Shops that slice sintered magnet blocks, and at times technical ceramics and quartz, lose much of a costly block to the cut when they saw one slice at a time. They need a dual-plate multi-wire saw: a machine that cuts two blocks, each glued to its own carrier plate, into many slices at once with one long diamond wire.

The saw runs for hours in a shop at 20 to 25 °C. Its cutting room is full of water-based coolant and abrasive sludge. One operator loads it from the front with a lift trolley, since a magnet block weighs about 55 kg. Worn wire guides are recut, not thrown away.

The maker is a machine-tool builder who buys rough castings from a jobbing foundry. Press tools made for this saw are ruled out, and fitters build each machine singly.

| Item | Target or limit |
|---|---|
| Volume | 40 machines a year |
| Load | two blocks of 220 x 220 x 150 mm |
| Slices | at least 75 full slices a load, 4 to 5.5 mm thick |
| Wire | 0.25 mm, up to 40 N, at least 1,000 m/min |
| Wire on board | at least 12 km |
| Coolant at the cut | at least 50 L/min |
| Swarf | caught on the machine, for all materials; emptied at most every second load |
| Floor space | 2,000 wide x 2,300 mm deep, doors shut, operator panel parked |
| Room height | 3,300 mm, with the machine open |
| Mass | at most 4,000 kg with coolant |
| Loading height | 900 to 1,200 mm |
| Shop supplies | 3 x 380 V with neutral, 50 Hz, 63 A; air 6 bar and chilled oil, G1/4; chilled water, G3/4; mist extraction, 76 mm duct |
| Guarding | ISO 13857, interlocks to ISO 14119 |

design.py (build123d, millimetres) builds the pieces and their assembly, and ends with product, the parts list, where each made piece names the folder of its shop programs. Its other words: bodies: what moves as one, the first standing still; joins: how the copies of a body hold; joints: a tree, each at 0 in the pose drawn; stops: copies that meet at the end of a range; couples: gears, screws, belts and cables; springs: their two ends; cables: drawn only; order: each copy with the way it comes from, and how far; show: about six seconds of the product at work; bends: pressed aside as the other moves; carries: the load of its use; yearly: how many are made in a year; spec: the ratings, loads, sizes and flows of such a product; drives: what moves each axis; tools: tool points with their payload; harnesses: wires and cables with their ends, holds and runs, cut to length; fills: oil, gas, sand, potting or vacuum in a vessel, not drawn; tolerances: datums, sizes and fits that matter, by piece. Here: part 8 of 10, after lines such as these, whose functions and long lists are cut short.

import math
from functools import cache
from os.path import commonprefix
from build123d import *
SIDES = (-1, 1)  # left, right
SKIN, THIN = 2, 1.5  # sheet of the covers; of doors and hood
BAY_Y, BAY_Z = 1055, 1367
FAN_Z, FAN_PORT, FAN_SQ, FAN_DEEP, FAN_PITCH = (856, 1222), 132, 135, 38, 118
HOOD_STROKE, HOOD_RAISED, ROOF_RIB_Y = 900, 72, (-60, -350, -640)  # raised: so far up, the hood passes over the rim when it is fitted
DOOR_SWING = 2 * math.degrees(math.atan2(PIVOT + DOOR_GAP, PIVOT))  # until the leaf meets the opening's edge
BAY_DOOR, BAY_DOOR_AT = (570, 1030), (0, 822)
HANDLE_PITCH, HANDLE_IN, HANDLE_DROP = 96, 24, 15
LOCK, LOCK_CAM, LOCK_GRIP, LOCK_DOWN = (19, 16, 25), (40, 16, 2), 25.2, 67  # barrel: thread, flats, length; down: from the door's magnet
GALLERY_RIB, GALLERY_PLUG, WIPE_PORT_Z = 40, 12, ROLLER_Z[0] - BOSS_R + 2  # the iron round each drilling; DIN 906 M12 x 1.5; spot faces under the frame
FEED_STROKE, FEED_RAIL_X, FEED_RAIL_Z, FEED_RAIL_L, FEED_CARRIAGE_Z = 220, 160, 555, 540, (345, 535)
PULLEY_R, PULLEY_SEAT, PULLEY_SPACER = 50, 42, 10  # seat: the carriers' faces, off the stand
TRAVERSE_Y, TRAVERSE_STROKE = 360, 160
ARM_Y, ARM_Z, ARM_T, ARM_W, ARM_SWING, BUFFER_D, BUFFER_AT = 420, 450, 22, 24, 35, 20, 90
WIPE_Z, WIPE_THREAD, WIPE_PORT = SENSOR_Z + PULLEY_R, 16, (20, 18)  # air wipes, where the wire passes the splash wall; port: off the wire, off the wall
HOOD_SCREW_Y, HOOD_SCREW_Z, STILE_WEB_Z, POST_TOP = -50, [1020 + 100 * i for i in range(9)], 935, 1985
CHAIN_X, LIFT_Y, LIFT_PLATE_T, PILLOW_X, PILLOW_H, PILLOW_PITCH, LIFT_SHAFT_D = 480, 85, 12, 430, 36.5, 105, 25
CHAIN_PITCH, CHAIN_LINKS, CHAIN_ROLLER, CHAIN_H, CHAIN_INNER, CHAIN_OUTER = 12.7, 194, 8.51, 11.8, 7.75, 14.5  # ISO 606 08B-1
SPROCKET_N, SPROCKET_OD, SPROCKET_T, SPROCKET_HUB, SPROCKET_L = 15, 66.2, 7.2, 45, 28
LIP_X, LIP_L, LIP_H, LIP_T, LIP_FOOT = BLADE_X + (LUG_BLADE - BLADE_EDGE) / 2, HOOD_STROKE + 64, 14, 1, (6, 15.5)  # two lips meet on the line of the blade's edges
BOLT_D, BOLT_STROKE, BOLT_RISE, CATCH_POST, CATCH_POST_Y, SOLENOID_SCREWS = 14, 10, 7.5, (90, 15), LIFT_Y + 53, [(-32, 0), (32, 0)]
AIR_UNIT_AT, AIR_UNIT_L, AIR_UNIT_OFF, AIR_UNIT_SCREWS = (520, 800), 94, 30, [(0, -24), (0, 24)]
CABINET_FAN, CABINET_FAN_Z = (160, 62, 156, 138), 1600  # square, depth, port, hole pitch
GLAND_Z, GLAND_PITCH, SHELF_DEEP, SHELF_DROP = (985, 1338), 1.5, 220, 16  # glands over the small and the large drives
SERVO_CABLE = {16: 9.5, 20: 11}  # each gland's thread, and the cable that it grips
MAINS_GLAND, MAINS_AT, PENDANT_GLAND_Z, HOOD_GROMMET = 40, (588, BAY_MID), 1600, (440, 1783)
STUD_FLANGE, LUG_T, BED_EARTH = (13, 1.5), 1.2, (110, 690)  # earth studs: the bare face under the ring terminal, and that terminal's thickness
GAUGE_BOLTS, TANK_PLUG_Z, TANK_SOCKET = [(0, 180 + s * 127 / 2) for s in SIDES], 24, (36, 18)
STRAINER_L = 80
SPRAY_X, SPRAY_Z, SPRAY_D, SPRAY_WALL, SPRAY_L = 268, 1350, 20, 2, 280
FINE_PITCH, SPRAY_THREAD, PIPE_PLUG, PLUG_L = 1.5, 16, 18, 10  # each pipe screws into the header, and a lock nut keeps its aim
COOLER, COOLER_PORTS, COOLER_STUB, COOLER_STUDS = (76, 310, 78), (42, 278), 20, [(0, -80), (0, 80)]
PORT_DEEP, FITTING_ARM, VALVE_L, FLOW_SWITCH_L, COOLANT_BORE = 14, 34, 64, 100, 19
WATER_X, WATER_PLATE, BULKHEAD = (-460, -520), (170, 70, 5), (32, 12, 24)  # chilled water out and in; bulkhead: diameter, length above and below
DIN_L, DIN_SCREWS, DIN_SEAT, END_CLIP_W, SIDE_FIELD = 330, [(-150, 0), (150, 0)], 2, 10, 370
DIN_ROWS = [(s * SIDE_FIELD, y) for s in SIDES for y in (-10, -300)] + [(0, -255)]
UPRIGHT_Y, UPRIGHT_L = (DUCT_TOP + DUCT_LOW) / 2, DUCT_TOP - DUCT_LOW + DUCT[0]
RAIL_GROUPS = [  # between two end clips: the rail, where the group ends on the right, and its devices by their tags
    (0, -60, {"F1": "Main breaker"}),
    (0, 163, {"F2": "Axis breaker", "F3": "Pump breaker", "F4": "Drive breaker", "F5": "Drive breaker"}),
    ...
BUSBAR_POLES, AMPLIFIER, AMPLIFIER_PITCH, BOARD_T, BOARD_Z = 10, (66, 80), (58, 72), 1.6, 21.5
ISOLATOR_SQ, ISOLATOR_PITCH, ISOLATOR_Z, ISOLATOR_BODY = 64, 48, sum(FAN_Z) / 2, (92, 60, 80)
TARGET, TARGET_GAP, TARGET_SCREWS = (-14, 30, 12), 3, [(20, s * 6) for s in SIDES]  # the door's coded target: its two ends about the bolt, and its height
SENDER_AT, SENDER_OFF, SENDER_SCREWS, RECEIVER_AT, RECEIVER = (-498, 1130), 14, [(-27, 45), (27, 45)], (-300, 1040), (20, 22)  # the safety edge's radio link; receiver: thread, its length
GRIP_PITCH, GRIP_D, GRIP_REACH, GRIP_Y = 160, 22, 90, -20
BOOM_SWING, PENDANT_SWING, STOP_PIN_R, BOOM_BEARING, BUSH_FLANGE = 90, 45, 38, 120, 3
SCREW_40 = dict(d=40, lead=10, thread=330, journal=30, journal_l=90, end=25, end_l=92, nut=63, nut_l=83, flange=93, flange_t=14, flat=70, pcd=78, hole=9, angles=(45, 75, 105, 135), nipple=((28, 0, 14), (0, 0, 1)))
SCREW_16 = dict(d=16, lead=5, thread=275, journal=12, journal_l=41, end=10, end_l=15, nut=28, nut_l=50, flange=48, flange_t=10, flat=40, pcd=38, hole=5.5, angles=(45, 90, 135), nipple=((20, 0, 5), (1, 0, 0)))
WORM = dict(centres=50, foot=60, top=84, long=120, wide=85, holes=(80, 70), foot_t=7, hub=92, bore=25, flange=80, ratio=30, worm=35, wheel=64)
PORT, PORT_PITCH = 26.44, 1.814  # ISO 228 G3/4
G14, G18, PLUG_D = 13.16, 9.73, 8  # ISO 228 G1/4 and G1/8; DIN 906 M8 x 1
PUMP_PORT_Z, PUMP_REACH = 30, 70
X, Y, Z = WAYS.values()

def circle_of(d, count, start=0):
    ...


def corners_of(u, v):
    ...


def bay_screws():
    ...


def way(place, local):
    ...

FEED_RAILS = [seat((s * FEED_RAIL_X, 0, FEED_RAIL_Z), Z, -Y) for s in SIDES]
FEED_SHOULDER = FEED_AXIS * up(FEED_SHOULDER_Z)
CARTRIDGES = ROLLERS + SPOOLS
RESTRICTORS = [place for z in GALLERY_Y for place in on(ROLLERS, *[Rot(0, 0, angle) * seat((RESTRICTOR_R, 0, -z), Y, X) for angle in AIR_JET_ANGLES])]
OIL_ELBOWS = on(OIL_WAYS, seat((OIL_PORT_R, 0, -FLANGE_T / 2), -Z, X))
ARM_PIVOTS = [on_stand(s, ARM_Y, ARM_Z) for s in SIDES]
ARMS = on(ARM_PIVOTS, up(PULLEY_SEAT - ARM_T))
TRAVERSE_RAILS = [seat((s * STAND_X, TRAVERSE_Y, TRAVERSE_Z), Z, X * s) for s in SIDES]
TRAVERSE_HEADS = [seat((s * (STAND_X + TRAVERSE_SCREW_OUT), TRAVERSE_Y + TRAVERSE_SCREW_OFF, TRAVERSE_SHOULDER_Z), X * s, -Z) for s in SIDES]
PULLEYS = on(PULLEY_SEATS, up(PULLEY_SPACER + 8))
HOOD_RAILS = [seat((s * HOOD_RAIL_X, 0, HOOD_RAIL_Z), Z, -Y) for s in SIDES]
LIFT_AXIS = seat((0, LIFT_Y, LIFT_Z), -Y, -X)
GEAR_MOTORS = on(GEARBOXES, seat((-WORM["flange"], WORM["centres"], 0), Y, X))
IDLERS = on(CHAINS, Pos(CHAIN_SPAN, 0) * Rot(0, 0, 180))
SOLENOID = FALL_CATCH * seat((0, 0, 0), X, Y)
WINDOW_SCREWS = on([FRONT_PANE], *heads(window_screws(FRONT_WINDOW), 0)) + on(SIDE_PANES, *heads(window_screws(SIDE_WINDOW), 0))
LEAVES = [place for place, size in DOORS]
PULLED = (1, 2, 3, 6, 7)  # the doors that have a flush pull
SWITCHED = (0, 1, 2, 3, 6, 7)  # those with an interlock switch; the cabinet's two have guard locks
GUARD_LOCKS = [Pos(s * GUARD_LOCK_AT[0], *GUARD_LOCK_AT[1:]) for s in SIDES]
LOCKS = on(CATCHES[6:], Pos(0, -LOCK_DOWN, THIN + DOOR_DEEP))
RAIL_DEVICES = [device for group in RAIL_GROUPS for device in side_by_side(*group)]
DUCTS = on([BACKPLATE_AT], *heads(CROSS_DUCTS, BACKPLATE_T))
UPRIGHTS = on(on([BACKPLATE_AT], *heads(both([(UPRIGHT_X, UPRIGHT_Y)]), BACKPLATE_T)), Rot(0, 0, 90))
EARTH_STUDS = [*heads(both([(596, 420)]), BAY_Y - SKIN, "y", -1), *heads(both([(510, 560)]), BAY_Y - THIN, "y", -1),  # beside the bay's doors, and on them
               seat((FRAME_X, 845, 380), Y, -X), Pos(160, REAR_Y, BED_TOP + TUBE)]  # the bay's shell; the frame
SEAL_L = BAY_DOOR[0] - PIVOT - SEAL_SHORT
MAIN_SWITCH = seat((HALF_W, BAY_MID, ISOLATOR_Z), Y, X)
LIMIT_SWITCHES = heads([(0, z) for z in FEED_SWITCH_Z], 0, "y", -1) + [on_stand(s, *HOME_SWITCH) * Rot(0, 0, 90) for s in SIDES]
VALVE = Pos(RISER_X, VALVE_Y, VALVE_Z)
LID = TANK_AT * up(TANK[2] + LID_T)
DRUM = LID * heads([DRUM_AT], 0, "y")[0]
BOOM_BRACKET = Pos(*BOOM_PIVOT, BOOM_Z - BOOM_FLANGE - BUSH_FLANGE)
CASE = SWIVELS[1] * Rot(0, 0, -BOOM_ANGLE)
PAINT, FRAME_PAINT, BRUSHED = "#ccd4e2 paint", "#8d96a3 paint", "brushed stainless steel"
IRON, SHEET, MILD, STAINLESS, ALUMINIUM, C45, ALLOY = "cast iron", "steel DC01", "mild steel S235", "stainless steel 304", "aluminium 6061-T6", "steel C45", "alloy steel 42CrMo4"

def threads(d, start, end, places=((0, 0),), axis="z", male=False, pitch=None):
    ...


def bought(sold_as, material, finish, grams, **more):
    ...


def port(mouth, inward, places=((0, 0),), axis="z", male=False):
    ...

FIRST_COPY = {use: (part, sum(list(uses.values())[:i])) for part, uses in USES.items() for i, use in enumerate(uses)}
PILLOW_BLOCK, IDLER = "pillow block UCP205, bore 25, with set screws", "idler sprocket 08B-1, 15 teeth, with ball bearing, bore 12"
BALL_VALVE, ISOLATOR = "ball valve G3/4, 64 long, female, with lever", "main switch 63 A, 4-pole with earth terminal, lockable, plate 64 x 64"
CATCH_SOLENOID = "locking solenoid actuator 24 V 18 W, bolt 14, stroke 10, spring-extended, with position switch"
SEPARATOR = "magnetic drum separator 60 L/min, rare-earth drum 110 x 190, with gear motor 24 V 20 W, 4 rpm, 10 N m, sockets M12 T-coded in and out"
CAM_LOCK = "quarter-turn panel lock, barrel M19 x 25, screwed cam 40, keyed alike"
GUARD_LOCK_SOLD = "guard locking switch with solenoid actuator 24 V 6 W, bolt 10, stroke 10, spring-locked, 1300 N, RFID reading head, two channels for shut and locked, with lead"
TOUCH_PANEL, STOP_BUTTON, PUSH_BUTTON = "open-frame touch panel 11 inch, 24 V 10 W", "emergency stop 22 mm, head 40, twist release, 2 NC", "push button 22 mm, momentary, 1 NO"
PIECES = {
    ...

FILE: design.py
    "Lift sprocket": bought("sprocket 08B-1, 15 teeth, bore 25, keyway 8 under a tooth gap", C45, "steel", 303, threads=threads(6, SPROCKET_HUB / 2, LIFT_SHAFT_D / 2, [(0, SPROCKET_L / 2)], "y")),
    "Idler sprocket": bought(IDLER, C45, "steel", 150),
    "Idler inner ring": bought(IDLER, "bearing steel", "ground steel", 70),
    "Lift chain": bought("roller chain 08B-1, simplex, 194 pitches, connecting link with two extended pins and clip", "steel", "grey steel", 1720),
    "Catch solenoid case": bought(CATCH_SOLENOID, "steel and copper", "zinc steel", 900),
    "Catch solenoid bolt": bought(CATCH_SOLENOID, "hardened steel", "ground steel", 160),
    "Guard lock case": bought(GUARD_LOCK_SOLD, "PBT and copper", "red plastic", 380),
    "Guard lock bolt": bought(GUARD_LOCK_SOLD, "stainless steel", "stainless steel", 42),
    "Coded target": bought("RFID-coded door target to ISO 14119 type 4, bolt hole 13, read within 5 mm, two inserts M4", "PBT", "red plastic", 22, threads=threads(4, -TARGET[2], 8 - TARGET[2], TARGET_SCREWS)),
    "Switch distributor": bought("passive distributor for four safety switches in series, 24 V, five M8 sockets", "PBT", "yellow plastic", 180),
    "Safety edge": bought("pressure-sensitive safety edge 22 x 45 to ISO 13856-2, 80 N, overtravel 30, mitred, with lead", "rubber NBR", "black rubber", 1800, flexible=True),
    "Edge sender": bought("radio sender for a safety edge, category 3, battery inside, IP67, M8 socket", "PBT", "grey plastic", 130),
    "Edge receiver": bought("radio receiver for a safety edge, category 3, two channels, 24 V, IP67, neck M20, M8 socket behind", "PBT", "yellow plastic", 55, threads=threads(RECEIVER[0], 0, RECEIVER[1], male=True, pitch=GLAND_PITCH)),
    "Air wipe": bought("wire air wipe, ceramic eye 3, 105 L/min at 3 bar, neck M16 x 1.5, port G1/8", STAINLESS, "stainless steel", 220,
                       threads=threads(WIPE_THREAD, 0, -10, male=True, pitch=GLAND_PITCH) + threads(G18, WIPE_PORT[0], WIPE_PORT[0] - 8, [(0, WIPE_PORT[1])], "x")),
    "Pulley cap": bought("end cover seal 28 x 4, NBR on a steel cup", "rubber NBR and steel", "black rubber", 4),
    "Pulley circlip": bought("bore circlip DIN 472 28 x 1.2, stainless", "stainless spring steel 301", "stainless steel", 2, flexible=True),
    **{name: bought(f"two-lip slot seal, lips 14 x 1, {LIP_L} long, one end vulcanised shut", "rubber NBR", "black rubber", 75, flexible=True) for name in ("Left slot seal", "Right slot seal")},
    "Head seal": bought("self-adhesive EPDM sponge strip 8 x 4", "foam", "black rubber", 15),
    "Gallery plug": bought("taper screw plug DIN906 M12x1.5, stainless, sealant-coated, hexagon socket 6", STAINLESS, "stainless steel", 7, threads=threads(GALLERY_PLUG, -10, 0, male=True, pitch=1.5)),
    "Oil way plug": bought("taper screw plug DIN906 M8x1, stainless, sealant-coated, hexagon socket 4", STAINLESS, "stainless steel", 3, threads=threads(PLUG_D, -8, 0, male=True, pitch=1)),
    "Hose fitting": bought("push-in fitting G1/8, 8 mm tube, straight, FKM seal, 10 bar", "brass", "nickel", 17, threads=threads(G18, 0, -6, male=True)),
    "Oil elbow": bought("push-in elbow G1/8, 8 mm tube, swivelling, FKM seal, 10 bar", "brass", "nickel", 28, threads=threads(G18, 0, -6, male=True)),
    "Air elbow": bought("push-in elbow G1/4, 8 mm tube, swivelling, 10 bar", "brass", "nickel", 34, threads=threads(G14, 0, -6, male=True)),
    "Air service unit": bought("air service unit G1/4, filter-regulator, mist separator and 24 V pressure switch, 800 L/min", "aluminium, zinc and pc", "grey paint", 450,
                               threads=[thread for s in SIDES for thread in threads(G14, s * AIR_UNIT_L / 2, s * (AIR_UNIT_L / 2 - 8), [(-AIR_UNIT_OFF, 0)], "x")]),
    "Wire web": bought("diamond wire 0.25, electroplated", "steel", "grey steel", 43, flexible=True),
    "Wire pack": bought("diamond wire 0.25, electroplated, 16 km", "steel", "grey steel", 6200),
    "Tension sensor": bought("radial wire tension sensor 200 N, 350 ohm bridge, 2 mV/V, flange 74, M8 socket behind", "stainless steel", "stainless steel", 450, threads=threads(10, PULLEY_SEAT, PULLEY_SEAT - 15)),
    "Arm buffer": bought("rubber buffer 20 x 40 on a steel core, stud M6", "rubber and steel", "black rubber", 30, threads=threads(6, 0, -15, male=True)),
    "Ram bellows": bought("round bellows, cuffs 170, 120 to 420 long", "rubber NBR", "black rubber", 450, flexible=True),
    "Bellows clip": bought("stepless band clip 176, band 12", STAINLESS, "stainless steel", 60),
    "Sacrificial strip": bought("graphite strip 220 x 220 x 50", "graphite", "black plastic", 4200),
    "Work block": bought("sintered magnet block 220 x 220 x 150, unmagnetised", "NdFeB", "grey steel", 50600, prop=True),
    "Weld stud M4x10": bought("weld stud M4 x 10, stainless", STAINLESS, "stainless steel", 1, threads=threads(4, 2, 10, male=True)),
    "Door magnet": bought("pot magnet 16 x 20, stud M5, 20 N", "steel", "zinc steel", 30, threads=threads(5, 0, -6, male=True)),
    "Flush pull": bought("snap-in flush pull 18 x 48", "ABS", "black plastic", 3),
    "Lock barrel": bought(CAM_LOCK, "zinc die-cast", "chrome", 25, threads=threads(LOCK[0], 0, -LOCK[2], male=True, pitch=1)),
    "Lock plug": bought(CAM_LOCK, "zinc die-cast", "chrome", 22, threads=threads(4, -LOCK_GRIP - 1.5, 6.5 - LOCK_GRIP)),
    "Lock cam": bought(CAM_LOCK, "zinc steel", "zinc steel", 11),
    "Barrel nut": bought(CAM_LOCK, "zinc steel", "zinc steel", 3, threads=threads(LOCK[0], 0, 3, pitch=1)),
    "Level gauge": bought("coolant sight gauge, two hollow M10 bolts 127 apart, with seals", "aluminium and clear pa6", "black", 149, threads=threads(10, 0, -21, GAUGE_BOLTS, male=True)),
    "Drain plug": bought("screw plug DIN910 G3/4, stainless, with sealing ring", STAINLESS, "stainless steel", 115, threads=threads(PORT, 0, -12, male=True, pitch=PORT_PITCH)),
    "Door handle": bought("bow handle 96 x 10, M5", "steel", PAINT, 75, threads=threads(5, 0, 12, [(0, s * HANDLE_PITCH / 2) for s in SIDES])),
    "Pendant handle": bought("bow handle 160 x 22, M8", "aluminium", "white paint", 320, threads=threads(8, 0, 19, [(0, s * GRIP_PITCH / 2) for s in SIDES])),
    "Fan": bought("axial fan 135 x 38 with finger guard, 230 V 24 W", "aluminium", "black paint", 650, threads=threads(4, 0, 12, corners_of(FAN_PITCH, FAN_PITCH))),
    "Cabinet fan": bought("axial fan 160 x 62 with finger guard and terminal box, 230 V 40 W, 330 m3/h", "aluminium", "black paint", 1100, threads=threads(4, 0, 12, corners_of(CABINET_FAN[3], CABINET_FAN[3]))),
    "Inlet filter": bought("air filter cassette 135 x 38 with grille", "ABS", "black plastic", 150, threads=threads(4, 0, 12, corners_of(FAN_PITCH, FAN_PITCH))),
    "Large servo drive": bought("servo drive 3 kW, 400 V, 11.9 A, fused DC link terminals, safe torque off, creep and standstill, 110 x 260 x 200", "aluminium and pc-abs v0", "dark grey plastic", 4500),
    "Medium servo drive": bought("servo drive 0.75 kW, 230 V, 5.5 A, safe torque off, creep and standstill, 70 x 168 x 180", "aluminium and pc-abs v0", "dark grey plastic", 1600),
    "Small servo drive": bought("servo drive 0.4 kW, 230 V, 2.8 A, safe torque off, creep and standstill, 40 x 168 x 170", "aluminium and pc-abs v0", "dark grey plastic", 1000),
    **{name: bought(sold_as, "PA6-GF30 V0", f"{colour} plastic", grams) for colour, devices in {
        "light grey": [
            ("Rail end clip", "end clip for a 35 mm rail", 10), ("Interface relay", "interface relay 24 V 6 A, with freewheel diode", 29), ("Power supply", "rail power supply 230 V to 24 V 20 A 480 W", 1039),
            ("Main breaker", "circuit breaker 4-pole C50 400 V", 272), ("Drive breaker", "circuit breaker 3-pole C25 400 V", 204), ("Pump breaker", "modular motor protection breaker 3-pole, 1 to 1.6 A", 260),
            *[(f"{name} breaker", f"circuit breaker 1-pole C{amps} 230 V, with busbar terminal", 68) for name, amps in (("Axis", 16), ("Supply", 6), ("Fan", 2))],
            ("Main contactor", "contactor 3-pole 65 A, twin terminals, mirror contact, coil 24 V DC with varistor", 556), ("Pump contactor", "contactor 3-pole 9 A, coil 24 V DC with varistor", 130),
            ("Pendant terminals", "block of 14 rail terminals 4 mm2", 122), ("Pump terminals", "block of 4 rail terminals 4 mm2, one for earth", 40),
            ("Control terminals", "block of 6 rail terminals 4 mm2, with two freewheel diodes", 55), ("Fan terminals", "block of 3 three-tier rail terminals 2.5 mm2, bridged", 65),
            ("Sensor terminals", "block of 12 four-tier sensor terminals with feed, supply tiers bridged", 270), ("Door terminals", "block of 2 four-tier sensor terminals with feed, supply tiers bridged", 65)],
        "dark grey": [("Controller", "motion PLC with drive bus and RS-485, 14 in, 10 out, 24 V 12 W", 520), ("Analogue module", "PLC module 2 analogue in 0 to 10 V, with sensor supply, 24 V", 220),
                      ("Fuse module", "electronic fuse module 24 V, 12 channels set from 1 to 10 A, with 0 V terminals", 250)],
        "yellow": [("Safety controller", "safety controller 24 V, 24 in, 8 out, 4 test pulses", 290)],
        "green": [("Earth terminals", "block of 10 earth terminals 16 mm2, bonded to the rail", 290)],
        "blue": [("Neutral terminals", "block of 4 rail terminals 16 mm2, bridged", 75)]}.items() for name, sold_as, grams in devices},
    "Board carrier": bought("circuit board carrier for a 35 mm rail, four posts M3", "PA6-GF30 V0", "green plastic", 45, threads=threads(3, BOARD_Z, BOARD_Z - 7, corners_of(*AMPLIFIER_PITCH))),
    "Comb busbar": bought("insulated comb busbar 3-phase 16 mm2, 10 pins 17.8 apart", "copper and PVC", "light grey plastic", 130),
    **{f"{name} duct": bought(f"slotted wiring duct 40 x 80, {length} long", "PVC", "grey plastic", round(0.27 * length)) for name, length in (("Cross", DIN_L), ("Upright", UPRIGHT_L))},
    **{f"{name} duct cover": bought(f"snap-on cover for a wiring duct 40, {length} long", "PVC", "grey plastic", round(0.12 * length)) for name, length in (("Cross", DIN_L), ("Upright", UPRIGHT_L))},
    **{f"{name} door seal": bought(f"self-adhesive EPDM sponge strip 8 x 4, {length} long", "foam", "black rubber", round(0.005 * length)) for name, length in (("Short", SEAL_L), ("Long", BAY_DOOR[1]))},
    "Grommet": bought("push-in rubber grommet for a 14 mm hole, 14 x 8, 2 mm panel", "rubber", "black rubber", 1, flexible=True),
    "Earth stud": bought("earth weld stud M6 x 12, flange 13, steel 4.8, nickel plated", MILD, "nickel", 4, threads=threads(6, STUD_FLANGE[1], 12, male=True)),
    "Mains gland": bought("cable gland M40 x 1.5", "brass", "nickel", 215, threads=threads(MAINS_GLAND, 0, -7, male=True, pitch=GLAND_PITCH)),
    "Mains gland nut": bought("gland lock nut M40 x 1.5", "brass", "nickel", 19, threads=threads(MAINS_GLAND, 0, 5, pitch=GLAND_PITCH)),
    **{f"{size} gland": bought(f"EMC cable gland M{d} x 1.5", "brass", "nickel", 2 * d, threads=threads(d, 0, -7, male=True, pitch=GLAND_PITCH)) for size, d in zip(("Small", "Large"), SERVO_CABLE)},
    **{f"{size} gland nut": bought(f"EMC lock nut M{d} x 1.5, toothed", "brass", "nickel", grams, threads=threads(d, 0, 3, pitch=GLAND_PITCH)) for size, d, grams in zip(("Small", "Large"), SERVO_CABLE, (2.8, 4.7))},
    **dict.fromkeys(("Left entry plate", "Right entry plate"), bought("snap-in cable entry plate 112 x 36, 16 membranes, IP65", "PA6 and TPE", "black plastic", 30)),
    "Top-hat rail": bought(f"top-hat rail 35 x 7.5, {DIN_L} long", "galvanised steel", "zinc steel", 122),
    "Line filter": bought("mains filter 3-phase and neutral 63 A, 270 x 85 x 135", "steel and copper", "zinc steel", 2700),
    "Braking resistor": bought("braking resistor 60 ohm 300 W, aluminium case, with thermal switch and lead", "aluminium and ceramic", "aluminium", 650),
    "Main switch body": bought(ISOLATOR, "PA6-GF30 V0", "black plastic", 330, threads=threads(4, -SKIN, -14, corners_of(ISOLATOR_PITCH, ISOLATOR_PITCH))),
    "Main switch plate": bought(ISOLATOR, "PA6", "yellow plastic", 25),
    "Main switch shaft": bought(ISOLATOR, "steel", "zinc steel", 20),
    "Main switch knob": bought(ISOLATOR, "PA6", "red plastic", 30, threads=threads(4, 7, 2.5, [(0, 17)], "x")),
    "Limit switch": bought("inductive block switch 40 x 18 x 26, 8 mm on all metals, PNP 24 V, M8 socket behind", "PBT", "orange plastic", 25),
    "Interlock switch": bought("fail-safe inductive switch 40 x 18 x 17, 1 to 6 mm, two channels, 24 V, with lead", "PBT", "yellow plastic", 18),
    "Coolant pump": bought("two-stage coolant immersion pump 60 L/min at 1.3 bar, 220 deep, 370 W, 400 V, socket M12 S-coded", "cast iron and aluminium", "grey paint", 7500, threads=port(PUMP_REACH, -1, [(0, PUMP_PORT_Z)], "x")),
    "Separator case": bought(SEPARATOR, STAINLESS, "stainless steel", 7000),
    "Separator drum": bought(SEPARATOR, "stainless steel and NdFeB", "stainless steel", 6000),
    "Sludge pan": bought("stainless container GN 1/4, 265 x 162 x 200, 5.5 L", STAINLESS, "stainless steel", 1100),
    "Strainer": bought("Y-strainer G3/4, male to female, 80 long, mesh 0.25", "stainless steel 316", "stainless steel", 380, threads=port(0, 1, axis="y", male=True) + port(-STRAINER_L, 1, axis="y")),
    "Pipe plug": bought("screw plug DIN908 M18x1.5, stainless, with sealing ring", STAINLESS, "stainless steel", 35, threads=threads(PIPE_PLUG, 0, -PLUG_L, male=True, pitch=FINE_PITCH)),
    "Pipe nut": bought("sealing lock nut M20 x 1.5, stainless, 24 across flats, 4 high", STAINLESS, "stainless steel", 6, threads=threads(SPRAY_D, 0, 4, pitch=FINE_PITCH)),
    "Pump hose": bought("coolant hose DN19, 10 bar, G3/4 male swivel ends", "rubber NBR", "black rubber", 350, flexible=True),
    "Valve body": bought(BALL_VALVE, "brass", "nickel", 260, threads=port(VALVE_L / 2, -1, axis="y") + port(-VALVE_L / 2, 1, axis="y")),
    "Valve lever": bought(BALL_VALVE, "brass and steel", "red paint", 130),
    "Heat exchanger": bought("brazed plate heat exchanger 76 x 310, 30 plates, G3/4, two studs M8", "stainless steel 316 and copper", "stainless steel", 3400,
                             threads=port(COOLER[2] + COOLER_STUB, -1, corners_of(*COOLER_PORTS), male=True) + threads(8, 0, -16, COOLER_STUDS, male=True)),
    "Water outlet hose": bought("water hose DN19 x 300, 10 bar, G3/4 male swivel ends", "rubber NBR", "black rubber", 260, flexible=True),
    "Water inlet hose": bought("water hose DN19 x 610, 10 bar, G3/4 male swivel ends", "rubber NBR", "black rubber", 400, flexible=True),
    "Water bulkhead": bought("weld-in socket G3/4 x 36, EN 10241", STAINLESS, "stainless steel", 75, threads=port(BULKHEAD[1], -1) + port(-BULKHEAD[2], 1)),
    "Riser hose": bought("coolant hose DN25 x 490, 10 bar, one G3/4 male end", "rubber NBR", "black rubber", 330, flexible=True, threads=port(0, -1, male=True)),
    "Riser clip": bought("stepless band clip 33, band 12", STAINLESS, "stainless steel", 8),
    "Riser boot": bought("push-on rain cap for a 33 hose, skirt 60", "rubber NBR", "black rubber", 18),
    "Pipe elbow": bought("union elbow G3/4, female", STAINLESS, "stainless steel", 200, threads=port(FITTING_ARM, -1) + port(FITTING_ARM, -1, axis="y")),
    "Flow switch": bought("in-line flow switch 50 L/min, 24 V, G3/4 male to female, M8 socket", STAINLESS, "stainless steel", 550, threads=port(0, -1, male=True) + port(FLOW_SWITCH_L, -1)),
    "Agitator motor case": bought("planetary gear motor 56, 24 V, 230 rpm, 1.5 N m, socket M12 T-coded", "steel", "black paint", 1500, threads=threads(5, 0, 10, circle_of(45, 4, 45))),
    "Agitator motor shaft": bought("planetary gear motor 56, 24 V, 230 rpm, 1.5 N m, socket M12 T-coded", C45, "steel", 50),
    "Boom bush": bought("flanged plain bush 50 x 56 x 33", "sintered bronze", "bronze", 140),
    "Touch panel": bought(TOUCH_PANEL, "pc-abs v0", "dark grey plastic", 1100),
    "Touch screen": bought(TOUCH_PANEL, "glass", "#3f7fd0 plastic", 200),
    "Emergency stop body": bought(STOP_BUTTON, "PA6", "yellow plastic", 45, threads=threads(22, -14, -1, male=True, pitch=1.5)),
    "Emergency stop head": bought(STOP_BUTTON, "PA6", "red plastic", 15),
    "Push button body": bought(PUSH_BUTTON, "zinc", "chrome", 55, threads=threads(22, -14, -1, male=True, pitch=1.5)),
    "Button nut": bought("panel nut M22 x 1.5, 27 across flats, 5 high", "brass", "nickel", 10, threads=threads(22, 0, 5, pitch=1.5)),
    "Push button cap": bought(PUSH_BUTTON, "PA6", "black plastic", 4),
}


# ======== Bodies, joins and joints

def each(name, count, group=0):
    """The names of so many copies of a piece, or of a standard part in one of its uses; with group, of that set of them."""
    part, first = FIRST_COPY.get(name, (name, 0))
    return [f"{part}-{first + group * count + i + 1}" for i in range(count)]


def nth(k, *names):
    return [copy for name in names for copy in each(name, 1, k)]


def joined(how, host, *others):
    return [[host, other, how] for other in others]


def joint(kind, name, place, local=Z, base="frame", **more):
    return {"name": name, "type": kind, "on": base, "moves": name, "at": place.position, "axis": [round(v, 6) for v in way(place, local)], **more}


def drive(name, motor, k, rated, peak, speed, brake=False):
    return {"joint": name, "by": nth(k, f"{motor} case", f"{motor} shaft"), "rated": rated, "peak": peak, "speed": speed, "brake": brake}


def unlocked(door):
    travel = {"cabinet": BOLT_STROKE, "bay": 90}.get(door.split()[1])
    return {"after": {door.replace("door", "lock"): travel}} if travel else {}


def stop(name, value, *between):
    return {"joint": name, "at": value, "between": between}


HANDS = list(enumerate(("left", "right")))
SPINDLES = [f"{level} {hand} roller" for level in ("lower", "upper") for k, hand in HANDS] + [f"{hand} spool" for k, hand in HANDS]
PULLEY_NAMES = [f"{hand} {kind} pulley" for kind in ("traverse", "arm", "sensor", "entry") for k, hand in HANDS]
PULLEY_CARRIERS = [f"{hand} {kind}" for kind in ("traverse", "tension arm") for k, hand in HANDS] + 4 * ["frame"]
DOOR_NAMES = [f"{hand} {kind} door" for kind in ("front", "side", "cabinet", "bay") for k, hand in HANDS]
DOOR_LEAVES = ["Left front door-1", "Right front door-1", *each("Side door", 2), "Left cabinet door-1", "Right cabinet door-1", "Left bay door-1", "Right bay door-1"]
DOOR_WALLS = 4 * ["Skirt-1"] + ["Left panel-1", "Right panel-1"] + 2 * ["Bay shell-1"]
WINDOW_LAYERS = ("surround", "gasket", "pane", "window frame")


def pulley_axle(k):
    return nth(k, "Pulley pin", "Pulley spacer") + each("Pulley bearing inner ring", 2, k)


def door_fittings(k):
    return each("Hinge lug", 2, k) + nth(k, "Catch bracket")


def door_seals(k):
    """Of a bay door; the right one has the strip between the two."""
    return each("Short door seal", 2, k) + nth(k, "Long door seal") + ["Long door seal-3"] * k


def door_body(k):
    body = [DOOR_LEAVES[k]] + (nth(PULLED.index(k), "Flush pull") if k in PULLED else [])
    if "cabinet" in DOOR_NAMES[k]:
        return body + nth(k - 4, "Door handle", "Lock tongue", "Coded target") + each("Door handle screw", 2, k - 4) + each("Target screw", 2, k - 4)
    return body + (nth(k - 6, "Lock barrel", "Barrel nut") + nth(k - 4, "Earth stud", "Earth nut") + door_seals(k - 6) if "bay" in DOOR_NAMES[k] else [])


def spindle_body(k):
    body = nth(k, "Drive spindle", "Nose pin", "Slinger", "Bearing spacer", "Spindle sleeve", "Spindle lock nut", "Spindle coupling", "Spindle motor shaft") + each("Spindle bearing inner ring", 2, k)
    if k < 4:
        return body + nth(k, "Roller core", "Roller coat", "Tail spindle", "Drawbolt") + nth(k + 6, "Spindle lock nut", "Slinger") + each("Spindle bearing inner ring", 2, k + 6)
    return body + nth(k - 4, "Spool disc", "Spool", "Wire pack", "Spool cap", "Spool bolt") + each("Driving pin", 2, k - 4)


BODIES = {
    "frame": ["Bed-1"],
    "feed": [*nth(0, "Knee", "Ram", "Table", "Feed ball nut"), *each("Feed carriage", 4), *each("Knee screw", 16), *each("Feed nut screw", 8), *each("Ram screw", 6), *each("Table screw", 6),
             *each("Work plate", 2), *each("Wedge", 2), *each("Wedge screw", 4), *each("Plate latch", 2), *each("Latch screw", 2), "Bellows clip-2", *each("Sacrificial strip", 2), *each("Work block", 2)],
    "feed screw": nth(0, "Feed ball screw", "Feed support inner ring", "Feed lock nut", "Gearbox hollow shaft"),
    "feed motor": nth(0, "Brake motor shaft", "Gearbox worm"),
    **{name: spindle_body(k) for k, name in enumerate(SPINDLES)},
    **{f"{hand} traverse": nth(k, "Traverse slide", "Traverse carriage", "Traverse ball nut") + each("Slide screw", 4, k) + each("Traverse nut screw", 6, k) + pulley_axle(k) for k, hand in HANDS},
    **{f"{hand} traverse screw": nth(k, "Traverse ball screw", "Traverse support inner ring", "Traverse lock nut", "Traverse coupling", "Traverse motor shaft") for k, hand in HANDS},
    **{f"{hand} tension arm": nth(k, "Tension arm", "Arm clamp screw", "Tension motor shaft") + pulley_axle(k + 2) for k, hand in HANDS},
    **{name: nth(k, "Pulley hub", "Pulley tyre", "Pulley circlip", "Pulley cap") + each("Pulley bearing outer ring", 2, k) for k, name in enumerate(PULLEY_NAMES)},
    "hood": [*nth(0, "Hood shell", "Band spacer", "Hood band", "Hood roof", "Hood stiffener", "Name plate"), *each("Hood stile", 2), *each("Hood rib", 3), *each("Hood screw, thread lock patch", 2 * len(HOOD_SCREW_Z)), *each("Hood flag", 2), *each("Flag screw", 2), *each("Name plate screw", 2),
             *[name for layer in WINDOW_LAYERS for name in (f"Front {layer}-1", *each(f"Side {layer}", 2))], *each("Window screw", len(WINDOW_SCREWS)),
             *each("Stile web", 2), *each("Rail shield", 2), "Safety edge-1", "Edge sender-1", *each("Sender screw", 2),
             *each("Hood carriage", 4), *each("Stile screw", 16), *each("Chain lug", 2), *each("Chain lug screw", 4)],
    "lift shaft": ["Lift shaft-1", "Gearbox hollow shaft-2", "Ratchet wheel-1", "Set screw M6x10-3", *each("Lift key", 4), *each("Lift sprocket", 2), *each("Sprocket set screw", 2), *each("Pillow block inner ring", 2), *each("Bearing set screw", 2)],
    "lift motor": nth(1, "Brake motor shaft", "Gearbox worm"),
    "fall catch": ["Catch solenoid bolt-1"],
    **{f"{hand} cabinet lock": nth(k, "Guard lock bolt") for k, hand in HANDS},
    **{f"{hand} idler": nth(k, "Idler sprocket") for k, hand in HANDS},
    "agitator": nth(0, "Agitator shaft", "Agitator paddle", "Agitator set screw", "Agitator motor shaft"),
    "separator": ["Separator drum-1"],
    **{name: door_body(k) for k, name in enumerate(DOOR_NAMES)},
    **{f"{hand} bay lock": nth(k, "Lock plug", "Lock cam", "Lock cam screw") for k, hand in HANDS},
    "coolant valve": ["Valve lever-1"],
    "main switch": nth(0, "Main switch shaft", "Main switch knob", "Knob set screw"),
    "boom": nth(0, "Boom", "Boom pivot", "Boom lock nut", "Boom cap", "Elbow", "Elbow cap", "Drop tube", "Pendant swivel", "Friction washer", "Pendant lock nut", "Boom stop pin", "Swivel stop pin"),
    "pendant": [*nth(0, "Pendant case", "Pendant floor", "Pendant bezel", "Pendant face", "Pendant back", "Pendant handle", "Touch panel", "Touch screen", "Emergency stop body", "Emergency stop head"),
                *each("Pendant screw", 4), *each("Pendant handle screw, thread lock patch", 2), *each("Screen stud", 4), *each("Screen nut", 4), *each("Push button body", 3), *each("Push button cap", 3), *each("Button nut", 4)],
}

POSTS = ["Left post-1", "Right post-1"]
RAIL_COPIES = [f"{name}-{sum(other[1] == name for other in RAIL_DEVICES[:i + 1])}" for i, (tag, name, place) in enumerate(RAIL_DEVICES)]
ENTRY_PLATES, WALL_BARS = ["Left entry plate-1", "Right entry plate-1"], each("Long lacing bar", 2) + each("Short lacing bar", 2)
BAY_NUTS, VENT_NUTS = ([f"Bay nut-{i + 1}" for i, (x, z) in enumerate(bay_screws()) if (z > BAY_Z) == above] for above in (False, True))
JOINS = [
    *[[*nth(k, "Spindle coupling", shaft), "clamp"] for k in range(6) for shaft in ("Drive spindle", "Spindle motor shaft")],
    *[[*nth(k, "Traverse coupling", shaft), "clamp"] for k in range(2) for shaft in ("Traverse ball screw", "Traverse motor shaft")],
    *[[*nth(k, *pair), "clamp"] for k in range(2) for pair in (("Tension arm", "Tension motor shaft"), ("Entry clamp", "Guide bar"))],
    *[[*nth(k, "Roller coat", "Roller core"), "overmould"] for k in range(4)],
    *[[*nth(k, "Pulley tyre", "Pulley hub"), "overmould"] for k in range(8)],
    *[join for k in range(8) for join in joined("press", f"Pulley hub-{k + 1}", *each("Pulley bearing outer ring", 2, k), f"Pulley cap-{k + 1}")],
    *[[*nth(k, "Wire pack", "Spool"), "linked"] for k in range(2)],
    *[join for k in range(6) for join in joined("press", *nth(k, "Drive spindle", "Nose pin", "Slinger"), *each("Spindle bearing inner ring", 2, k))],
    *[join for k in range(4) for join in joined("press", f"Tail spindle-{k + 1}", f"Slinger-{k + 7}", *each("Spindle bearing inner ring", 2, k + 6))],
    *[[cover, housing, "press"] for cover, housing in zip(each("Bearing cover", 6), each("Drive housing", 4) + each("Spool housing", 2))],
    *[[*nth(k, "Pulley circlip", "Pulley hub"), "snap"] for k in range(8)],
    *[[f"Grommet-{k + 1}", wall, "snap"] for k, wall in enumerate(["Column tray-1"] * 2 + ["Splash wall-1"] * 2 + ["Bay ceiling-1"] * 6 + ["Roof-1"] + ["Splash wall-1"] * 2 + ["Bay ceiling-1"])],
    *joined("press", "Column-1", *each("Column dowel", 4)), *joined("press", "Feed bracket-1", *each("Feed bracket dowel", 2)),
    ["Head seal-1", "Roller frame-1", "glue"],
    *[join for k in range(2) for join in joined("press", f"Spool disc-{k + 1}", *each("Driving pin", 2, k))],
    *[[*nth(k, "Sacrificial strip", "Work plate"), "glue"] for k in range(2)],
    *[[*nth(k, "Work block", "Sacrificial strip"), "rests"] for k in range(2)],  # the user bonds it for the cut and frees it again
    ["Bellows clip-1", "Ram bellows-1", "clamp"], ["Riser clip-1", "Riser hose-1", "clamp"], ["Riser boot-1", "Riser hose-1", "press"], ["Safety edge-1", "Hood shell-1", "glue"],
    *[[f"Flush pull-{i + 1}", DOOR_LEAVES[k], "snap"] for i, k in enumerate(PULLED)],
    ["Touch screen-1", "Touch panel-1", "glue"], *[[plate, "Bay wall-1", "snap"] for plate in ENTRY_PLATES],
    *[[*nth(k, f"{name} duct cover", f"{name} duct"), "snap"] for name, places in (("Cross", DUCTS), ("Upright", UPRIGHTS)) for k in range(len(places))],
    *[join for k in range(2) for join in joined("glue", DOOR_LEAVES[k + 6], *door_seals(k))], ["Drive breaker-2", "Comb busbar-1", "clamp"],
    *[join for kind, k in (("Front", 0), ("Side", 0), ("Side", 1)) for join in joined("glue", *nth(k, f"{kind} gasket", f"{kind} pane"), "Hood shell-1")],  # bedded in sealant against the coolant
    *joined("press", "Bay shell-1", *BAY_NUTS), *joined("press", "Vent shell-1", *VENT_NUTS), *joined("press", "Boom bracket-1", *each("Boom bush", 2)),
    *[[f"Tank nut-{k + 1}", f"Tank end-{k % 2 + 1}", "press"] for k in range(4)], ["Dowel pin 10x24-5", "Boom pivot-1", "press"], ["Swivel stop pin-1", "Pendant swivel-1", "press"],
    # MIG welds in steel
    *[join for k in range(2) for join in joined("weld", *nth(k, "Stand plate", "Stand foot", "Stand rib"))],
    *[join for k in range(2) for join in joined("weld", POSTS[k], "Front member-1", *nth(k, "Side member", "Roof member", "Frame stay", "Idler plate", "Post head"))],
    *[join for k in range(2) for join in joined("weld", *nth(k, "Rear post", "Side member", "Roof member"), *each("Rear member", 2))],
    *[join for k in (2, 3) for join in joined("weld", *nth(k, "Side member"), "Front member-1", "Rear member-2", "Lift plate-1")],
    *joined("weld", "Boom backing plate-1", "Right post-1", "Roof member-2"), *joined("weld", "Service plate-1", "Rear post-2", "Rear member-1"), ["Catch post-1", "Lift plate-1", "weld"],
    *[join for k in range(2) for join in joined("weld", *nth(k, "Tank bearer", "Bearer plate"), "Skirt sill-1")], *joined("weld", "Skirt-1", "Skirt sill-1", *each("Side sill", 2)),
    *joined("weld", "Boom-1", "Boom pivot-1", "Boom cap-1", "Elbow-1"), *joined("weld", "Elbow-1", "Elbow cap-1", "Drop tube-1"), ["Pendant swivel-1", "Drop tube-1", "weld"],
    # TIG welds in sheet and pipe
    *[join for k, wall in enumerate(DOOR_WALLS) for join in joined("weld", wall, *door_fittings(k))],
    *joined("weld", "Bay wall-1", "Lower shelf-1", "Upper shelf-1", *each("Backplate rail", 2), *each("Resistor rail", 2), *WALL_BARS),
    *joined("weld", "Bay shell-1", "Bay deck-1", "Bay ceiling-1", "Short lacing bar-3", "Fan lacing bar-1"), *[[f"Lacing bar-{k + 1}", host, "weld"] for k, host in enumerate(("Side member-3", "Side member-4", "Bay ceiling-1"))],
    *[[f"Short lacing bar-{k + first}", post, "weld"] for first in (4, 6) for k, post in enumerate(POSTS)], *[[f"Lock tongue-{k + 1}", DOOR_LEAVES[k + 4], "weld"] for k in range(2)],
    *joined("weld", "Skirt-1", "Lacing bar-4", *each("Short lacing bar", 10)[7:], *each("Distributor stud", 2)), *joined("weld", "Water plate-1", "Side sill-1", *each("Water bulkhead", 2)), ["Mist duct-1", "Top cover back-1", "weld"],
    *[join for k in range(2) for join in joined("weld", *nth(k, "Hood stile", "Stile web", "Rail shield"))],
    ["Top cover back-1", "Top cover-1", "weld"], ["Pendant floor-1", "Pendant case-1", "weld"], ["Panel rib-1", "Left panel-1", "weld"], ["Panel rib-2", "Right panel-1", "weld"],
    *joined("weld", "Tray pan-1", "Tray rib-1", *each("Tray side", 2), "Tray collar-1", "Hatch collar-1", "Riser sleeve-1", "Drain pipe-1", "Splash wall-1", "Rim ledge-1"),
    *joined("weld", "Rim ledge-1", "Rim band-1", *each("Tray side", 2)), *joined("weld", "Splash wall-1", *each("Tray side", 2)),
    *joined("weld", "Hood shell-1", "Band spacer-1", "Hood stiffener-1", "Front surround-1", *each("Side surround", 2)), *joined("weld", "Hood band-1", "Band spacer-1", "Hood roof-1"), *joined("weld", "Hood roof-1", *each("Hood rib", 3)),
    ["Spray header-1", "Riser-1", "weld"], *joined("weld", "Sludge shelf-1", "Skirt sill-1", "Side sill-2"),
    *joined("weld", "Tank trough-1", "Tank socket-1", *each("Tank end", 2)), ["Agitator paddle-1", "Agitator shaft-1", "weld"], ["Tie lug-1", "Tank lid-1", "weld"],
    # stud welds
    *joined("weld", "Pendant face-1", *each("Screen stud", 4)),
    *[[f"Earth stud-{k + 1}", host, "weld"] for k, host in enumerate((*DOOR_WALLS[6:], *DOOR_LEAVES[6:], "Bay shell-1", "Rear member-1"))],
    *[["Tank trough-1", bearer, "rests"] for bearer in each("Tank bearer", 2)], ["Sludge pan-1", "Sludge shelf-1", "rests"], *[[drip, "Bed-1", "rests"] for drip in each("Drip pan", 2)],
    *[[clip, f"Top-hat rail-{group[0] + 1}", "clamp"] for k, group in enumerate(RAIL_GROUPS) for clip in each("Rail end clip", 2, k)],
]

JOINTS = [
    joint("slide", "feed", FEED_RAILS[0], X, range=[0, FEED_STROKE]),
    joint("hinge", "feed screw", FEED_SHOULDER),
    joint("hinge", "feed motor", GEAR_MOTORS[0]),
    *[joint("hinge", name, place) for name, place in zip(SPINDLES, CARTRIDGES)],
    *[joint("slide", f"{hand} traverse", TRAVERSE_RAILS[k], X, range=[-TRAVERSE_STROKE / 2, TRAVERSE_STROKE / 2]) for k, hand in HANDS],
    *[joint("hinge", f"{hand} traverse screw", TRAVERSE_HEADS[k], -Z) for k, hand in HANDS],
    *[joint("hinge", f"{hand} tension arm", ARM_PIVOTS[k], range=[-ARM_SWING, ARM_SWING]) for k, hand in HANDS],
    *[joint("hinge", name, place, base=carrier) for name, place, carrier in zip(PULLEY_NAMES, PULLEYS, PULLEY_CARRIERS)],
    joint("slide", "hood", HOOD_RAILS[0], X, range=[0, HOOD_STROKE], after={"fall catch": BOLT_STROKE}),
    joint("slide", "fall catch", SOLENOID, range=[0, BOLT_STROKE]),
    *[joint("slide", f"{hand} cabinet lock", GUARD_LOCKS[k], range=[0, BOLT_STROKE]) for k, hand in HANDS],
    joint("hinge", "lift shaft", LIFT_AXIS),
    joint("hinge", "lift motor", GEAR_MOTORS[1]),
    *[joint("hinge", f"{hand} idler", IDLERS[k], Z * SIDES[k]) for k, hand in HANDS],
    joint("hinge", "agitator", LID),
    joint("hinge", "separator", DRUM),
    *[joint("hinge", name, LEAVES[k], -Y, range=[0, DOOR_SWING], holds_by=[f"Door magnet-{k + 1}", DOOR_LEAVES[k]], **unlocked(name)) for k, name in enumerate(DOOR_NAMES)],
    *[joint("hinge", f"{hand} bay lock", LOCKS[k], base=f"{hand} bay door", range=[0, 90], holds_by=nth(k, "Lock plug", "Lock barrel")) for k, hand in HANDS],
    joint("hinge", "coolant valve", VALVE, -Z, range=[0, 90], holds_by=["Valve lever-1", "Valve body-1"]),
    joint("hinge", "main switch", MAIN_SWITCH, range=[0, 90], holds_by=["Main switch shaft-1", "Main switch body-1"]),
    joint("hinge", "boom", BOOM_BRACKET, range=[0, BOOM_SWING], holds_by=["Boom lock nut-1", "Boom bush-2"]),
    joint("hinge", "pendant", CASE, base="boom", range=[-PENDANT_SWING, PENDANT_SWING], holds_by=["Friction washer-1", "Pendant case-1"]),
]

STOPS = [
    stop("feed", 0, "Knee-1", "Feed stop-1"), stop("feed", FEED_STROKE, "Knee-1", "Feed stop-2"),
    stop("hood", 0, "Hood carriage-1", "Rail stop-5"), stop("hood", HOOD_STROKE, "Hood carriage-2", "Rail stop-6"),
    *[stop(f"{hand} traverse", s * TRAVERSE_STROKE / 2, f"Traverse carriage-{k + 1}", end) for k, hand in HANDS for s, end in zip(SIDES, each("Rail stop", 2, k))],
    *[stop(f"{hand} tension arm", -s * ARM_SWING, f"Tension arm-{k + 1}", end) for k, hand in HANDS for s, end in zip(SIDES, each("Arm buffer", 2, k))],
    *[stop(name, value, DOOR_LEAVES[k], other) for k, name in enumerate(DOOR_NAMES) for value, other in ((0, f"Door magnet-{k + 1}"), (DOOR_SWING, DOOR_WALLS[k]))],
    *[stop("boom", value, "Dowel pin 10x24-5", "Boom bracket-1") for value in (0, BOOM_SWING)],
    *[stop("pendant", s * PENDANT_SWING, "Pendant case-1", "Swivel stop pin-1") for s in SIDES],
]

COUPLES = [
    {"follows": "feed screw", "drive": "feed", "ratio": -360 / SCREW_40["lead"], "between": ["Feed ball screw-1", "Feed ball nut-1"], "unit": True},
    {"follows": "feed motor", "drive": "feed screw", "ratio": WORM["ratio"], "between": nth(0, "Gearbox worm", "Gearbox hollow shaft"), "unit": True},
    *[{"follows": f"{hand} traverse screw", "drive": f"{hand} traverse", "ratio": -360 / SCREW_16["lead"], "between": nth(k, "Traverse ball screw", "Traverse ball nut"), "unit": True} for k, hand in HANDS],
    {"follows": "lift shaft", "drive": "hood", "ratio": 360 / (SPROCKET_N * CHAIN_PITCH), "between": ["Lift sprocket-1", "Chain lug-1"], "belt": "Lift chain-1"},
    {"follows": "lift motor", "drive": "lift shaft", "ratio": WORM["ratio"], "between": nth(1, "Gearbox worm", "Gearbox hollow shaft"), "unit": True},
    *[{"follows": f"{hand} idler", "drive": "lift shaft", "between": nth(k, "Idler sprocket", "Lift sprocket"), "belt": f"Lift chain-{k + 1}"} for k, hand in HANDS],
]

DRIVES = [
    *[drive(name, "Spindle motor", k, 14.3, 43, 14400 if "roller" in name else 21000) for k, name in enumerate(SPINDLES)],  # wire at 1,200 m/min
    *[drive(f"{hand} tension arm", "Tension motor", k, 14.3, 43, 600) for k, hand in HANDS],
    *[drive(f"{hand} traverse", "Traverse motor", k, 1400, 2200, 100) for k, hand in HANDS],
    drive("feed", "Brake motor", 0, 6000, 9000, 16, brake=True),  # the torque is limited to what the screw's support bears
    drive("hood", "Brake motor", 1, 1600, 2700, 150, brake=True),
    {"joint": "fall catch", "by": nth(0, "Catch solenoid case", "Catch solenoid bolt"), "rated": 12, "peak": 30, "speed": 100},
    *[{"joint": f"{hand} cabinet lock", "by": nth(k, "Guard lock case", "Guard lock bolt"), "rated": 5, "peak": 10, "speed": 100} for k, hand in HANDS],
    drive("agitator", "Agitator motor", 0, 1.5, 3, 1380),
    {"joint": "separator", "by": nth(0, "Separator case", "Separator drum"), "rated": 10, "peak": 20, "speed": 24},
]


# ======== Order of assembly

def put(names, come=None, travel=60):
    names = [names] if isinstance(names, str) else names
    return {"put": names} if come is None else {"put": names, "from": [round(v, 6) for v in come], "travel": travel}


def led(names, *moves):
    return {**put(names), "path": moves}


def unit(name, steps, *moves, **more):
    """Built aside, then brought in; the moves lead from its place outward."""
    return [{"group": name, "steps": steps}, led(f"@{name}", *moves) | more]


def rings(name, k):
    return nth(k, f"{name} outer ring", f"{name} inner ring")


def motor_steps(name, k, come):
    return [put(nth(k, f"{name} case", f"{name} shaft"), come, 80), put(each(f"{name} screw", 4, k), come, 30)]


def switch_steps(name, k, come):
    return [put(nth(k, name), come, 30), put(each("Switch screw", 2, k + len(LIMIT_SWITCHES) * (name != "Limit switch")), come, 30)]


def stud_steps(*studs):
    return [put(nth(k, name), way(EARTH_STUDS[k], Z), 20) for k in studs for name in ("Earth stud", "Earth nut")]


def restrictor_steps(k):
    return [put(nth(i, "Air restrictor"), way(RESTRICTORS[i], Z), 15) for i in (2 * k, 2 * k + 1)]


def housing_steps(k, nose):
    if k >= 4:
        return [put(nth(k - 4, "Spool housing"), -nose, 300)]
    return unit(f"housing {k + 1}", [put(nth(k, "Drive housing")), put(each("Oil way plug", 2, k), -nose, 20), *[put(ring, nose, 200) for ring in each("Jacket O-ring", 3, k)], *restrictor_steps(k),
                                     *[put(nth(i, "Oil elbow"), way(OIL_ELBOWS[i], Z), 20) for i in (2 * k, 2 * k + 1)]], nose * -300)


def cartridge_steps(k):
    nose = way(CARTRIDGES[k], Z)
    return [*unit(f"cartridge {k + 1}", [put(nth(k, "Drive spindle")), put(nth(k, "Nose pin"), nose, 20), put(nth(k, "Slinger"), -nose, 310), put(rings("Spindle bearing", 2 * k), -nose, 300),
                                         put(nth(k, "Bearing spacer"), -nose, 300), *housing_steps(k, nose), put(nth(k, "Preload spring"), -nose, 110), put(rings("Spindle bearing", 2 * k + 1), -nose, 110),
                                         put(nth(k, "Spindle sleeve"), -nose, 90), put(nth(k, "Bearing cover"), -nose, 90), put(nth(k, "Spindle lock nut"), -nose, 70), put(nth(k, "Spindle coupling"), -nose, 40)],
                  nose * -320, *[Z * 40, Y * 780] * (k < 2)),  # the lower two pass over the traverse motors
            put(nth(k, "Lantern"), -nose, 360), put(each("Cartridge screw", 4, k), -nose), *motor_steps("Spindle motor", k, -nose)]


def roller_steps(k):
    return [*unit(f"roller {k + 1}", [put(nth(k, "Roller core")), {**put(nth(k, "Roller coat")), "in_place": "poured"}], Y * -35, *[Z * -50] * (k > 1), X * 250 * SIDES[k % 2]),  # the upper two pass under the raised hood
            *unit(f"tail {k + 1}", [put(nth(k, "Tail spindle")), put(nth(k + 6, "Slinger"), -Y, 90), put(nth(k, "Tail housing"), -Y, 120), *[put(rings("Spindle bearing", 2 * k + i), -Y, 110) for i in (12, 13)],
                                    put(nth(k + 6, "Spindle lock nut"), -Y, 80), *[put(ring, Y, 110) for ring in each("Jacket O-ring", 2, k + 6)], *restrictor_steps(k + 4)], Y * -170)]


def pulley_steps(k):
    out = way(PULLEYS[k], Z)
    return unit(f"pulley {k + 1}", [put(nth(k, "Pulley hub")), {**put(nth(k, "Pulley tyre")), "in_place": "poured"}, put(rings("Pulley bearing", 2 * k), out, 30), put(rings("Pulley bearing", 2 * k + 1), out, 30),
                                    put(nth(k, "Pulley circlip"), out, 20), put(nth(k, "Pulley pin"), out), put(nth(k, "Pulley spacer"), -out, 30)], out * 40) + [put(nth(k, "Pulley cap"), out, 10)]


def spray_pipe_steps(k):
    return unit(f"spray pipe {k + 1}", [put(nth(k, "Spray pipe")), put(nth(k, "Pipe nut"), Y, 20), put(nth(k, "Pipe plug"), -Y, 20)], Y * -20)


def spool_unit(k):
    return unit(f"spool drive {k + 1}", [put(nth(k, "Spool stand")), *cartridge_steps(k + 4), put(nth(k, "Spool disc"), Z), put(each("Driving pin", 2, k), Z, 30)], Z * 100)


def tension_unit(k):
    out = X * SIDES[k]
    traverse = [put(nth(k, "Traverse ball screw")), put(nth(k, "Traverse ball nut"), -Z, 160), put(nth(k, "Traverse slide"), Z, 260), put(each("Traverse nut screw", 6, k), -Z, 30),
                put(nth(k, "Traverse support housing", "Traverse support inner ring"), Z), put(nth(k, "Traverse lock nut"), Z, 30), put(nth(k, "Traverse coupling"), Z, 20),
                put(nth(k, "Traverse head"), Z, 90), put(each("Traverse support screw", 4, k), -Z, 30), *motor_steps("Traverse motor", k, Z)]
    return unit(f"tension unit {k + 1}", [
        put(nth(k, "Stand foot")), put(nth(k, "Stand plate"), Z), put(nth(k, "Stand rib"), -out), *motor_steps("Tension motor", k, -out),
        put(nth(k, "Tension arm"), out), put(nth(k, "Arm clamp screw"), way(ARMS[k], Y), 30), put(each("Arm buffer", 2, k) + nth(k, "Tension sensor"), out), put(each("Sensor screw", 4, k), out),
        put(nth(k, "Traverse rail"), out), put(each("Traverse rail screw", 4, k), out), put(nth(k, "Traverse carriage"), Z, 170), put(each("Rail stop", 2, k), out), put(each("Rail stop screw", 2, k), out),
        *switch_steps("Limit switch", k + 2, out),
        *unit(f"traverse {k + 1}", traverse, out * 80), put(each("Traverse head screw", 4, k), -out), put(each("Slide screw", 4, k), out),
        *pulley_steps(k), *pulley_steps(k + 2), *pulley_steps(k + 4)], Z * 100)


def fitting_steps(*doors):
    """The lugs are welded in, then the doors are hung while their wall is still on the bench."""
    return [put(door_fittings(k), way(LEAVES[k], -Z), 30) for k in doors] + [step for k in doors for step in door_steps(k)]


def door_steps(k):
    out, along = way(LEAVES[k], Z), way(LEAVES[k], Y)
    trim = [put(nth(PULLED.index(k), "Flush pull"), out, 20)] if k in PULLED else []
    leaf = [put(DOOR_LEAVES[k], out)]
    if "cabinet" in DOOR_NAMES[k]:
        leaf = unit(f"door {k + 1}", [put(DOOR_LEAVES[k]), put(nth(k - 4, "Lock tongue"), -out), put(nth(k - 4, "Coded target"), Z, 20), put(each("Target screw", 2, k - 4), -Z, 20),
                                      put(nth(k - 4, "Door handle"), out), put(each("Door handle screw", 2, k - 4), -out, 20)], out * 60)
    if "bay" in DOOR_NAMES[k]:
        leaf = unit(f"door {k + 1}", [put(DOOR_LEAVES[k]), *stud_steps(k - 4), *[put(seal, out, 20) for seal in door_seals(k - 6)]], out * 60)
        trim += [put(nth(k - 6, "Lock barrel", "Lock plug"), out, 40), *[put(nth(k - 6, name), -out, 30) for name in ("Barrel nut", "Lock cam", "Lock cam screw")]]
    interlock = switch_steps("Interlock switch", SWITCHED.index(k), out) if k in SWITCHED else []
    return [put(nth(k, "Door magnet"), out, 30), *interlock, *leaf, put(nth(2 * k, "Hinge pin"), along, 15), put(nth(2 * k + 1, "Hinge pin"), -along, 15), *trim]


def window_steps(k, kind, copy, inward):
    return [*[put(nth(copy, f"{kind} {layer}"), inward, 30) for layer in WINDOW_LAYERS], put(each("Window screw", 12, k), inward, 20)]


def gearbox_parts(k):
    return nth(k, "Gearbox housing", "Gearbox hollow shaft", "Gearbox worm")


def rail_steps(row):
    """The devices are slid on from the nearer edge of the backplate."""
    side = 1 if DIN_ROWS[row][0] > 0 else -1
    gear = [copy for copy, rail in zip(RAIL_COPIES, [rail for rail, right, devices in RAIL_GROUPS for _ in range(len(devices) + 2)]) if rail == row]
    return [put(nth(row, "Top-hat rail"), Y), put(each("Switchgear screw", 2, row), Y, 20), *[put(copy, X * -side, DIN_L) for copy in gear[::side]]]


def sided(step):
    """The steps for the left side, then for the right; step takes the side's number and its way out."""
    return [s for k in range(2) for s in step(k, X * SIDES[k])]


HOOD_SLIDE = [*each("Hood carriage", 4), *each("Hood stile", 2), *each("Stile web", 2), *each("Rail shield", 2), *each("Stile screw", 16), *each("Hood flag", 2), *each("Flag screw", 2),
              *each("Chain lug", 2), *each("Chain lug screw", 4), "Edge sender-1", *each("Sender screw", 2)]  # run up to take the hood
ORDER = [
    put("Bed-1"), put(each("Foot", 8), -Z, 130), put(each("Foot nut", 8), Z), put("Column-1", Z, 100), put(each("Column screw", 8), Z, 70), put(each("Column dowel", 2), Z, 70),
    put(each("Tie rail", 3), Z), put(each("Cable tray screw", 11)[5:] + ["Earth screw-1"], Z, 20),
    put(each("Feed rail", 2), -Y), put(each("Feed rail screw", 14), -Y), put(["Feed carriage-1", "Feed carriage-3"], Z, 560), put(["Feed carriage-2", "Feed carriage-4"], Z, 370),
    put("Feed stop-1", -Y), put(each("Feed stop screw", 2), -Y), *switch_steps("Limit switch", 0, -Y), *switch_steps("Limit switch", 1, -Y),
    *unit("feed drive", [put("Feed bracket-1"), put(nth(0, "Feed support housing", "Feed support inner ring"), Z), put(each("Feed support screw", 4), Z), put("Feed ball screw-1", Z, 200),
                         put("Feed lock nut-1", -Z, 160), put(gearbox_parts(0), -Z, 130), put(each("Gearbox screw", 4), -X, 160), *motor_steps("Brake motor", 0, -Y)], Z * 100),
    put(each("Feed bracket screw", 4), Z, 45), put(each("Feed bracket dowel", 2), Z, 45), put("Knee-1", Z, 560), put(each("Knee screw", 16), -Y, 36), put("Feed ball nut-1", Z, 330), put(each("Feed nut screw", 8), Z),
    put("Feed stop-2", -Y), put(each("Feed stop screw", 2, 1), -Y), put("Ram-1", Z), put(each("Ram screw", 6), -Z, 50),

    *tension_unit(0), *tension_unit(1), *[put(each("Stand screw", 8)[row::2], Z, 42) for row in range(2)], *spool_unit(0), *spool_unit(1), put(each("Spool stand screw", 8), Z, 50),
    *unit("cabinet frame", [put("Front member-1"), put(each("Side member", 2, 1), Y), put("Rear member-2", Y), put("Lift plate-1", Z),
                            *sided(lambda k, out: [put(POSTS[k], out), put(nth(k, "Rear post"), out), put(nth(k, "Side member", "Roof member"), out), put(nth(k, "Frame stay"), -out), put(nth(k, "Idler plate") + nth(k + 3, "Short lacing bar") + nth(k + 5, "Short lacing bar"), Y),
                                                   put(nth(k, "Lacing bar"), out), put(nth(k, "Post head"), Z)]),
                            put("Rear member-1", Y), put("Boom backing plate-1", X), put("Catch post-1", Z), put("Service plate-1", -Y), *stud_steps(5)], Z * 1700),
    *[put(each("Frame screw", 2, row), Z, 70) for row in range(2)],
    *sided(lambda k, out: [put(nth(k, "Idler sprocket", "Idler inner ring"), -out, 30), put(nth(k, "Take-up block"), out, 40), put(nth(k, "Idler screw"), -out),
                           *unit(f"jack {k + 1}", [put(nth(k, "Jack screw")), put(nth(k, "Jack nut"), Z, 40)], Z * -40)]),
    put("Floor tray-1", Z), put(each("Cable tray screw", 2), Z, 20), put("Column tray-1", Y), put(each("Cable tray screw", 5)[2:] + each("Grommet", 2), Y, 20),
    put(["Supply block-1", "Air service unit-1"], -Y, 20), put(each("Supply block screw", 2) + each("Air unit screw", 2), -Y), put(each("Hose fitting", 3), Z, 20), *sided(lambda k, out: [put(nth(k, "Air elbow"), out, 10)]),
    put("Cooler bracket-1", Z), put(each("Cooler bracket screw", 2), Z), put("Heat exchanger-1", -Y), put(each("Cooler nut", 2), Y, 20),
    put(["Valve body-1", "Valve lever-1"], -Y), put("Strainer-1", -Y), put(each("Pipe elbow", 3), -Y), put("Flow switch-1", Z),
    *unit("skirt", [put("Skirt-1"), put("Skirt sill-1", Y), put(each("Side sill", 2), -Z), put(each("Tank bearer", 2), Y), put(each("Bearer plate", 2), Y),
                    put(["Water plate-1", "Sludge shelf-1"], Z, 20), put(each("Water bulkhead", 2), Z), put("Lacing bar-4", Y), put("Short lacing bar-8", X), put(["Short lacing bar-9", "Short lacing bar-10", *each("Distributor stud", 2)], -X), *fitting_steps(0, 1, 2, 3),
                    put("Switch distributor-1", -X), put(each("Distributor nut", 2), -X)], Y * -700),
    put(each("Skirt screw", 6) + each("Bearer screw", 4), -Y, 30), put("Sludge pan-1", Z, 750),
    *unit("tank", [put("Tank trough-1"), *sided(lambda k, out: unit(f"tank end {k + 1}", [put(nth(k, "Tank end")), put(each("Tank nut", 4)[k::2], -Z, 10)], Z * 290)),
                   put("Tank socket-1", X), put(["Drain plug-1", "Level gauge-1"], X), put(each("Gauge nut", 2), -X, 30),
                   *unit("tank lid", [put("Tank lid-1"), put("Tie lug-1", Z), put(nth(0, "Agitator motor case", "Agitator motor shaft"), Z), put(each("Agitator motor screw", 4), -Z, 20),
                                      *unit("agitator", [put("Agitator shaft-1"), put("Agitator paddle-1", -Z)], Z * -30), put("Agitator set screw-1", X, 20)], Z * 260),
                   put(each("Tank lid screw", 4), Z, 20), put("Coolant pump-1", Z, 240), *[put(each("Pump screw", 2, row), Z, 20) for row in range(2)],
                   put(nth(0, "Separator case", "Separator drum"), Z), put(each("Separator screw", 4), Z, 20)], Z * 750),
    {**put(nth(0, "Pump hose", "Water inlet hose", "Water outlet hose")), "in_place": "threaded"},
